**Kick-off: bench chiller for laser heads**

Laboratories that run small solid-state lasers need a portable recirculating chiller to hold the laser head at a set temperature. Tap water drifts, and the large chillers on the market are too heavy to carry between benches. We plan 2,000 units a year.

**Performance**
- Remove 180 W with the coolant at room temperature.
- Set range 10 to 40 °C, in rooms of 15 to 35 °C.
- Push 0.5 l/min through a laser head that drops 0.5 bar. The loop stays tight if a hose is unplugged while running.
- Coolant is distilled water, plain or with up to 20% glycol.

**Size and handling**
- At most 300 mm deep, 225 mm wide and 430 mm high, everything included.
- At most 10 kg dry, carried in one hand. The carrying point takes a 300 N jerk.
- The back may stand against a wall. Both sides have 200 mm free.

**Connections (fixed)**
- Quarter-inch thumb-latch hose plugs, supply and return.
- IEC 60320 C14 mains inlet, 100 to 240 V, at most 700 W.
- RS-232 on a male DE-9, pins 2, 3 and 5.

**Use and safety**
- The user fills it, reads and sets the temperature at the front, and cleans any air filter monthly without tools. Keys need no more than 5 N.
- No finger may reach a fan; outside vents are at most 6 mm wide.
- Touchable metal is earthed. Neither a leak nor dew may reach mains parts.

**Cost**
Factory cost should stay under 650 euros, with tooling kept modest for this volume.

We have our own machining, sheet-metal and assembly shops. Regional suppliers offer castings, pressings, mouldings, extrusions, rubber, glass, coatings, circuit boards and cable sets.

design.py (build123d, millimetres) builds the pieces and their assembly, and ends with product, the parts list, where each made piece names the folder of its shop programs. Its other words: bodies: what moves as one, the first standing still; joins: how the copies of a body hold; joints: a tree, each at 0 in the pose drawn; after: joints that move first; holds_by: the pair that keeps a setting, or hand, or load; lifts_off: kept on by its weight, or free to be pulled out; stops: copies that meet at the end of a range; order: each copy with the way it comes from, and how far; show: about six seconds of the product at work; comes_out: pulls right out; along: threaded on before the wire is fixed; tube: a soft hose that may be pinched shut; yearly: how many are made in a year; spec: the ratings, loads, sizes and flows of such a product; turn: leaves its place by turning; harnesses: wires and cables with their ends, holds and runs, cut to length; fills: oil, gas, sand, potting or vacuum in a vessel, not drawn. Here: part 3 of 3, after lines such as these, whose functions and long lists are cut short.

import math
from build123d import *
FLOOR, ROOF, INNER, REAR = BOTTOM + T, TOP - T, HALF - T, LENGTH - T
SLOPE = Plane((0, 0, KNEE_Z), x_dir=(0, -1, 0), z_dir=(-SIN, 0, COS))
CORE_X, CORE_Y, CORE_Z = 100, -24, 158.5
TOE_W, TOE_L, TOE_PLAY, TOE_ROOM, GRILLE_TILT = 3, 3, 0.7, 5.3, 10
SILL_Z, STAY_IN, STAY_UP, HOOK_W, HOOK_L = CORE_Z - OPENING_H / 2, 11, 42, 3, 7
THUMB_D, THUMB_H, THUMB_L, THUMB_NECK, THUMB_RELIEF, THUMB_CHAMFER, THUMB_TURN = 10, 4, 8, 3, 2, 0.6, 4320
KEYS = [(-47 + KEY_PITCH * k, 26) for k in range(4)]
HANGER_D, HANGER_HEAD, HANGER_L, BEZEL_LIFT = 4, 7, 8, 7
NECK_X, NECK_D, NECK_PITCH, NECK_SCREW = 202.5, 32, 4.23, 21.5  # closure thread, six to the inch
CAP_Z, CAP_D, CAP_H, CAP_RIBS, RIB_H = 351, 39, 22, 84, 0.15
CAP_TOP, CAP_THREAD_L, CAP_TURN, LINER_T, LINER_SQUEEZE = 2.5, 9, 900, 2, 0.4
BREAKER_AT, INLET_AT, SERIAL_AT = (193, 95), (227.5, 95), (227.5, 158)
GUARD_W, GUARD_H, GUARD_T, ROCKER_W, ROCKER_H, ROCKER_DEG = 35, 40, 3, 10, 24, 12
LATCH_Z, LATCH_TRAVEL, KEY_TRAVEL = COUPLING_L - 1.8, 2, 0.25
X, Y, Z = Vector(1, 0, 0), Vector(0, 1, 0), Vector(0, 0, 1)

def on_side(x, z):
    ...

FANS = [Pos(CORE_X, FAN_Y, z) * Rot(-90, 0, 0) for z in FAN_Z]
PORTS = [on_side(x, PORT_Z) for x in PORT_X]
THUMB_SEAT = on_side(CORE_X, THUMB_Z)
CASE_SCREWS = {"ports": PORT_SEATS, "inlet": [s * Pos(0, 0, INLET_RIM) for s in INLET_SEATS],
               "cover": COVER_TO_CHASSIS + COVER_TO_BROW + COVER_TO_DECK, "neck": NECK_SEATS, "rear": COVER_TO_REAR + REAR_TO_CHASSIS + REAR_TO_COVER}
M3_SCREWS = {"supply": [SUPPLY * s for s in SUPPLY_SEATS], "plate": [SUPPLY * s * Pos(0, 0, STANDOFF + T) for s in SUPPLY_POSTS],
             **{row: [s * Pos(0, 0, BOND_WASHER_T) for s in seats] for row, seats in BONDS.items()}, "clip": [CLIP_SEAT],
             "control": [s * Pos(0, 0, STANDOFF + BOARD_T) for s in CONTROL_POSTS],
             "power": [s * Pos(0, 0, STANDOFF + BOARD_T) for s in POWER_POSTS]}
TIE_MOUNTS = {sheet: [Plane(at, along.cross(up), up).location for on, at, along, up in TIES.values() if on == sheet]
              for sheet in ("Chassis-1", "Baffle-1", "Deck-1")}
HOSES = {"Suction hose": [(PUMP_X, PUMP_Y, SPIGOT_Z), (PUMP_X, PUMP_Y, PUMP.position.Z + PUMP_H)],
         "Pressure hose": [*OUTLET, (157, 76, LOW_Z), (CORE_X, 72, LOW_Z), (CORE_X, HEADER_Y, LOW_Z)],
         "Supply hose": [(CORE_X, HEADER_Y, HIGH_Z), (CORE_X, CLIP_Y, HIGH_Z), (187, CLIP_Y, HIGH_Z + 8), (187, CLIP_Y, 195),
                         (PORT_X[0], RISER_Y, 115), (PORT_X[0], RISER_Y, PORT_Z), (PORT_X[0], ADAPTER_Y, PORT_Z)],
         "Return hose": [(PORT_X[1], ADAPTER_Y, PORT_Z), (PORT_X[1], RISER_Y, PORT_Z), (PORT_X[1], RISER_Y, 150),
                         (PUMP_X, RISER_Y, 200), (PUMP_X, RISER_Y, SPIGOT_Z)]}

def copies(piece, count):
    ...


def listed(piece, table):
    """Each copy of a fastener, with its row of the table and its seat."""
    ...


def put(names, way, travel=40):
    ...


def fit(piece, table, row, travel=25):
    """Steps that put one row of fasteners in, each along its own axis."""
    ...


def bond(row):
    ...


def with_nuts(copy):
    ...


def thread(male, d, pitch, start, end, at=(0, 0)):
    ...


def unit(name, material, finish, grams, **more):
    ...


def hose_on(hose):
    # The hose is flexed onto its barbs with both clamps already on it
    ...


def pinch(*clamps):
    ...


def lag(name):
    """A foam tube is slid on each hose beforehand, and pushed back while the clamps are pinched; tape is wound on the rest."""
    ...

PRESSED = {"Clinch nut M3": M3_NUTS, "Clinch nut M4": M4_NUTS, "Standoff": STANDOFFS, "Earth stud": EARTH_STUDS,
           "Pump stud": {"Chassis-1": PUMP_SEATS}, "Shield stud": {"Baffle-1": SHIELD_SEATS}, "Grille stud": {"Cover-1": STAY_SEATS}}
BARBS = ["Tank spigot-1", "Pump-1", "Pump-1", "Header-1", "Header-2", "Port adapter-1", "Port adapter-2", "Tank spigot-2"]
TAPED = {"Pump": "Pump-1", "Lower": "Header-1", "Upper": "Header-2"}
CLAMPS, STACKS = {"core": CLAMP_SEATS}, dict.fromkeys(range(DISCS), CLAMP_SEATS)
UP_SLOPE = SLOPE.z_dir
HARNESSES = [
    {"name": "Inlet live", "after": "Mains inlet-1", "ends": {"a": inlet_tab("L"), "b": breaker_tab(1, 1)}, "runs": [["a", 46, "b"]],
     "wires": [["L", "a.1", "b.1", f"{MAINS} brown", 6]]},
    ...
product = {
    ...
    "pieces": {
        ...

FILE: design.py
        "Case screw": unit("M3x6 undercut countersunk cross-recess screw for thin sheet", "stainless steel 304", "stainless steel", 0.4, threads=[thread(True, 3, 0.5, -1.3, -6)]),
        "Hanger screw": unit("keyhole shoulder screw for plastics 2.9 x 8", "steel", "zinc steel", 1, threads=[thread(True, 2.9, -1.1, 0, -HANGER_L)]),
        "Clamp washer": unit("ISO 7093 M4 large washer", "steel", "zinc steel", 0.8),
        "Disc washer": unit("DIN 2093 disc spring 10 x 4.2 x 0.6", "spring steel", "blackened steel", 0.3, flexible=True),
        **{name: unit("DIN 6798 A M4 toothed lock washer", "spring steel", "zinc steel", 0.2) for name in ("Earth washer", "Shield washer")},
        "Bond washer": unit("DIN 6798 A M3 toothed lock washer", "spring steel", "zinc steel", 0.1),
        "Earth tab": unit("angled 6.3 tab for an M4 stud", "brass", "nickel", 1),
        "Grommet": unit("rubber grommet 7.5 x 10", "rubber EPDM", "black rubber", 0.5),
        "Tie mount": unit("self-adhesive cable tie mount 12.5", "PA6", "white plastic", 0.4),
        **{piece: {"bought": name} for piece, name in {
            "Post nut": "ISO4032 M3", "Post washer": "NYLON M3", "Screw M3": "ISO7045 M3x6",
            "Screw M4": "ISO7045 M4x10", "Fan screw": "ISO7045 M4x45", "Pump stud": "STUD M3x12", "Bezel screw": "TAPPING 2.9x9.5",
            "Handle screw": "ISO7045 M5x16", "Clamp screw": "ISO4762 M4x35", "Grille stud": "STUD M3x6", "Clinch nut M3": "CLINCH M3",
            "Clinch nut M4": "CLINCH M4", "Standoff": "STANDOFF M3x8", "Insert M3": "INSERT M3x5", "Insert M5": "INSERT M5x8",
            "Shield stud": "STUD M4x10", "Shield nut": "ISO10511 M4", "Pump nut": "ISO10511 M3", "Earth stud": "STUD M4x12",
            "Earth nut": "ISO4032 M4", "Foot": "FOOT 20x6"}.items()},
    },
    "bodies": {
        "frame": ["Chassis-1"], "cap": ["Filler cap-1", "Cap liner-1"], "rocker": ["Rocker-1"],
        "thumb screw": ["Thumb screw-1"], "grille": ["Grille-1", "Filter-1"],
        **{f"fan {k}": [f"Fan rotor-{k}"] for k in (1, 2)},
        **{f"latch {k}": [f"Coupling latch-{k}"] for k in (1, 2)},
        **{f"key {k}": [f"Key plunger-{k}"] for k in (1, 2, 3, 4)},
    },
    "joins": [
        *([name, sheet, "press"] for piece, table in PRESSED.items() for name, sheet, _ in listed(piece, table)),  # clinched, knurls undrawn
        *([name, sheet, "glue"] for name, sheet, _ in listed("Tie mount", TIE_MOUNTS)),
        *([name, "Chassis-1", "glue"] for name in copies("Foot", 4)),
        *([name, "Handle-1", "press"] for name in copies("Insert M5", 2)),  # knurled and melted in
        *([name, ("Port adapter-1", "Port adapter-2", "Filler neck-1")[k // 2], "press"] for k, name in enumerate(copies("Insert M3", 6))),  # likewise
        *([name, "Cold plate-1", "weld"] for name in copies("Header", 2)),  # TIG
        *([name, "Tank-1", "weld"] for name in ["Filler neck-1", *copies("Tank spigot", 2)]),  # spin welded
        *([f"Fin pack-{k}", f"Sink base-{k}", "glue"] for k in (1, 2)),  # filled epoxy
        *([name, sink, "glue"] for name in copies("Core seal", 2) for sink in copies("Sink base", 2)),  # self-adhesive
        *([name, f"{list(HOSES)[k // 2]}-1", "clamp"] for k, name in enumerate(copies("Hose clamp", 8))),
        *([f"{list(HOSES)[k // 2]}-1", name, "clamp"] for k, name in enumerate(BARBS)),  # by the ear clamps
        *([f"Foam surround-{k}", f"Sink base-{k}", "glue"] for k in (1, 2)),  # self-adhesive
        *([f"{hose} lagging-1", f"{hose}-1", "glue"] for hose in HOSES),  # sealed at both ends
        *([f"{name} lagging-1", on, "glue"] for name, on in TAPED.items()),  # self-adhesive
        *([name, "Key board-1", "solder"] for name in copies("Key switch", 4)), ["Display-1", "Control board-1", "solder"],
        *([name, "Key board-1", "glue"] for name in ("Bezel-1", "Key spacer-1", "Window-1")),  # transfer adhesive
        ["Coolant cut-out-1", "Cold plate-1", "glue"], ["Plate thermistor-1", "Cold plate-1", "glue"], ["Sink cut-out-1", "Sink base-2", "glue"],
        ["Fan gasket-1", "Rear cover-1", "glue"], ["Gap pad-1", "Deck-1", "glue"],  # self-adhesive
        ["Thermistor-1", "Header-2", "glue"], ["Keypad overlay-1", "Bezel-1", "glue"], ["Keypad overlay-1", "Key spacer-1", "glue"],
        ["Breaker-1", "Cover-1", "snap"], ["Switch guard-1", "Breaker-1", "glue"],
        ["Float switch-1", "Float seal-1", "press"],  # its own nut swells the seal
        *([name, sink, "glue"] for name in ["Lead plug-1", *copies("Core plug", 3)] for sink in copies("Sink base", 2)),  # bedded in sealant
        ["Cap liner-1", "Filler cap-1", "press"], ["Filter-1", "Grille-1", "press"],
    ],
    "joints": [
        {"name": "cap", "type": "screw", "on": "frame", "moves": "cap", "at": [NECK_X, 0, CAP_Z], "axis": Z,
         "pitch": NECK_PITCH, "range": [0, CAP_TURN], "comes_out": True},
        {"name": "thumb screw", "type": "screw", "on": "frame", "moves": "thumb screw", "at": THUMB_SEAT.position, "axis": -Y,
         "pitch": 0.7, "range": [0, THUMB_TURN], "comes_out": True},
        # The grille has no pin: it rocks on its heels
        {"name": "grille", "type": "hinge", "on": "frame", "moves": "grille", "at": [CORE_X, -INNER, SILL_Z], "axis": X,
         "range": [0, GRILLE_TILT], "after": {"thumb screw": THUMB_TURN}, "lifts_off": True, "holds_by": "hand"},
        {"name": "power", "type": "hinge", "on": "frame", "moves": "rocker", "at": on_side(*BREAKER_AT).position, "axis": -X,
         "range": [0, 2 * ROCKER_DEG], "holds_by": ["Rocker-1", "Breaker-1"]},
        *({"name": f"fan {k}", "type": "hinge", "on": "frame", "moves": f"fan {k}", "at": f.position, "axis": -Y} for k, f in enumerate(FANS, 1)),
        *({"name": f"latch {k}", "type": "slide", "on": "frame", "moves": f"latch {k}", "at": p.position - Y * LATCH_Z, "axis": -Z,
           "range": [0, LATCH_TRAVEL]} for k, p in enumerate(PORTS, 1)),
        *({"name": f"key {k}", "type": "slide", "on": "frame", "moves": f"key {k}", "at": SLOPE.from_local_coords(p), "axis": -UP_SLOPE,
           "range": [0, KEY_TRAVEL]} for k, p in enumerate(KEYS, 1)),
    ],
    "stops": [{"joint": "grille", "at": GRILLE_TILT, "between": ["Grille-1", "Grille stud-1"]}],
    "order": [  # fan screws, handle screws and post nuts go in with threadlocker
        {"group": "cold plate", "steps": [{"put": ["Cold plate-1"]}, put("Header-1", -Z), put("Header-2", Z), put("Thermistor-1", Z),
                                          put(["Plate thermistor-1", "Coolant cut-out-1"], -Y)]},
        {"group": "front sink", "steps": [{"put": ["Sink base-2"]}, put("Fin pack-2", -X), put("Foam surround-2", X), put(copies("Peltier module", 8)[4:], X)]},
        {"group": "shelf", "steps": with_nuts("Shelf-1")},
        {"group": "baffle", "steps": [*with_nuts("Baffle-1"), *(put([f"Fan-{k}", f"Fan rotor-{k}"], Y) for k in (1, 2)), put(copies("Fan screw", 8), Y, 50),
                                      put("Splash shield-1", X), put(copies("Shield washer", 2), X), put(copies("Shield nut", 2), X)]},
        {"group": "deck", "steps": [*with_nuts("Deck-1"), put("Grommet-1", Z)]},
        {"group": "core", "steps": [
            {"put": ["Sink base-1"]}, put("Fin pack-1", X), put("Foam surround-1", -X), put(copies("Peltier module", 4), -X),
            put("@cold plate", -X), put("@front sink", -X),
            *fit("Clamp washer", CLAMPS, "core"), *(step for k in STACKS for step in fit("Disc washer", STACKS, k)), *fit("Clamp screw", CLAMPS, "core", 50),
            put("Lead plug-1", Z), put("Core plug-1", -Y), put(["Core plug-2", "Core plug-3"], Y),
            put("Core seal-2", Y), put("@shelf", -Z), put(copies("Screw M4", 4), -Z), put("@baffle", Y, 160), *bond("baffle"),
            put("@deck", Z, 80), put(copies("Screw M4", 8)[4:], Z), *bond("deck"),
            hose_on("Pressure hose"), pinch(4), hose_on("Supply hose"), pinch(5),  # on the bench, where both headers lie open
            put(["Sink cut-out-1", "Gap pad-1"], Z), *map(lag, ("Lower", "Upper", "Pressure hose", "Supply hose")),
            {"put": ["Hose clip-1"], "along": "Supply hose lagging-1"}, *fit("Screw M3", M3_SCREWS, "clip"),
            put("Power board-1", Z), *fit("Screw M3", M3_SCREWS, "power"), put("Core seal-1", -Y)]},
        {"group": "control", "steps": [{"put": ["Control board-1"]}, put("Display-1", UP_SLOPE)]},
        {"group": "keys", "steps": [{"put": ["Key board-1"]}, *(put([f"Key switch-{k}", f"Key plunger-{k}"], UP_SLOPE) for k in (1, 2, 3, 4)),
                                    put("Key spacer-1", UP_SLOPE), put("Window-1", UP_SLOPE)]},
        {"group": "bezel", "steps": [{"put": ["Bezel-1"]}, put("@keys", UP_SLOPE), put("Keypad overlay-1", UP_SLOPE), put(copies("Hanger screw", 5), X)]},
        {"group": "supply", "steps": [{"put": ["Supply plate-1"]}, put("Power supply-1", X), *fit("Screw M3", M3_SCREWS, "supply")]},
        {"group": "tank", "steps": [{"put": ["Tank-1"]}, put(copies("Tank spigot", 2), -Z), put("Filler neck-1", Z), put(["Insert M3-5", "Insert M3-6"], Z),
                                    put("Float seal-1", -Y), put("Float switch-1", -Y, 60), lag("Tank"), put("Neck seal-1", Z)]},
        *({"group": f"port {k}", "steps": [{"put": [f"Port adapter-{k}"]}, put(copies("Insert M3", 2 * k)[-2:], -Y)]} for k in (1, 2)),
        {"group": "handle", "steps": [{"put": ["Handle-1"]}, put(copies("Insert M5", 2), -Z)]},
        {"group": "cover", "steps": [
            *with_nuts("Cover-1"), put("Earth washer-5", X), put("@handle", Z), put("Backing plate-1", -Z), put(copies("Handle screw", 2), -Z),
            put("@port 1", Y), put("@port 2", Y), *fit("Case screw", CASE_SCREWS, "ports"),
            *(put([f"Coupling-{k}", f"Coupling latch-{k}"], -Y) for k in (1, 2)),  # screwed in on PTFE tape, latch up
            put(["Breaker-1", "Rocker-1"], -Y), put("Switch guard-1", -Y), put("Mains inlet-1", -Y), *fit("Case screw", CASE_SCREWS, "inlet"),
            put("Serial plug-1", Y), put(copies("Jack post", 2), -Y), put(copies("Post nut", 2), Y),
            put("Dust cap-1", -Y), put(copies("Post washer", 2), -Y), put(copies("Post screw", 2), -Y)]},
        {"group": "rear cover", "steps": [*with_nuts("Rear cover-1"), put("Fan gasket-1", -Y),
                                          *(put(name, -X) for name in ("Earth washer-6", "Earth tab-1", "Earth nut-6"))]},
        {"group": "grille", "steps": [{"put": ["Grille-1"]}, put("Filter-1", Y)]},
        {"group": "cap", "steps": [{"put": ["Filler cap-1"]}, put("Cap liner-1", -Z)]},
        *with_nuts("Chassis-1"), put(copies("Foot", 4), -Z),
        put("@control", -UP_SLOPE, 60), *fit("Screw M3", M3_SCREWS, "control"), put("@supply", -X), *fit("Screw M3", M3_SCREWS, "plate"),
        put("Earth washer-1", Z), put("Earth nut-1", Z), put(copies("Earth washer", 4)[1:], -X), put("Earth nut-4", -X),
        {"put": ["@bezel"], "path": [[0, 0, BEZEL_LIFT], [-90, 0, 0]]}, put("Bezel screw-1", X),
        {"put": ["@core"], "path": [[12, 0, 0], [0, 0, 11], [30, 0, 10], [240, 0, 0]]}, *bond("shelf"),
        put("Pump pad-1", Z, 12), put("Pump-1", Z, 15), put(copies("Pump nut", 4), Z, 10), pinch(3),
        put("@cover", -Y, 200), *fit("Case screw", CASE_SCREWS, "cover"),
        {"put": ["Earth nut-2", "Earth nut-3"], "path": [[-10, 0, 0], [0, 0, 11], [50, 0, 0]]}, put("Earth nut-5", X, 15), pinch(6),
        {"put": ["@tank"], "path": [[0, 0, -26], [90, 0, 0]]}, *fit("Case screw", CASE_SCREWS, "neck"),
        hose_on("Suction hose"), pinch(1, 2), hose_on("Return hose"), pinch(7, 8), *map(lag, ("Suction hose", "Return hose", "Pump")),
        {"put": ["@rear cover"], "path": [[0, 4.5, 0], [260, 0, 0]]}, *fit("Case screw", CASE_SCREWS, "rear"),
        {"put": ["@grille"], "turn": {"at": [CORE_X, -INNER, SILL_Z], "axis": X, "angle": GRILLE_TILT}, "path": [[0, 0, 10], [0, -40, 0]]},
        put("Thumb screw-1", -Y), put("@cap", Z),
    ],
    "harnesses": HARNESSES,
    "fills": [{"in": "Tank-1", "of": "water", "litres": 0.33}],
    "show": [
        {"move": {"cap": CAP_TURN}, "seconds": 1}, {"move": {"cap": 0}, "seconds": 1},
        {"move": {"latch 1": LATCH_TRAVEL, "latch 2": LATCH_TRAVEL}, "seconds": 0.3}, {"move": {"latch 1": 0, "latch 2": 0}, "seconds": 0.3},
        {"move": {"power": 2 * ROCKER_DEG}, "seconds": 0.4}, {"light": True, "seconds": 0.5},
        {"move": {"key 1": KEY_TRAVEL}, "seconds": 0.2}, {"move": {"key 1": 0}, "seconds": 0.2},
        {"move": {"fan 1": 2160, "fan 2": 2160}, "seconds": 2.5, "steady": True},
    ],
    "spec": {  # size, mass and watts are rated limits
        "size": [277, 203, 386], "grams": 8800, "volts": 230, "watts": 625, "bar": 0.7, "range_c": [-5, 45],
        "wetted": ["Tank-1", "Filler neck-1", "Cold plate-1", "Header-1", "Header-2", "Port adapter-1", "Port adapter-2", "Cap liner-1"],
        "meets": ["distilled water", "20% glycol"],
        "mates": [["Mains inlet-1", "IEC 60320 C14"], ["Serial plug-1", "DE-9"], *([name, "1/4 NPT"] for name in copies("Port adapter", 2)),
                  *([name, "thumb-latch hose socket 1/4"] for name in copies("Coupling", 2))],
        "loads": [{"on": "Handle-1", "newtons": 350, "way": Z}],
        "flows": [{"of": "water", "bar": 0.7, "in": PORTS[1].position, "out": PORTS[0].position, "bore": 5}],  # plugs open the valves
    },
}
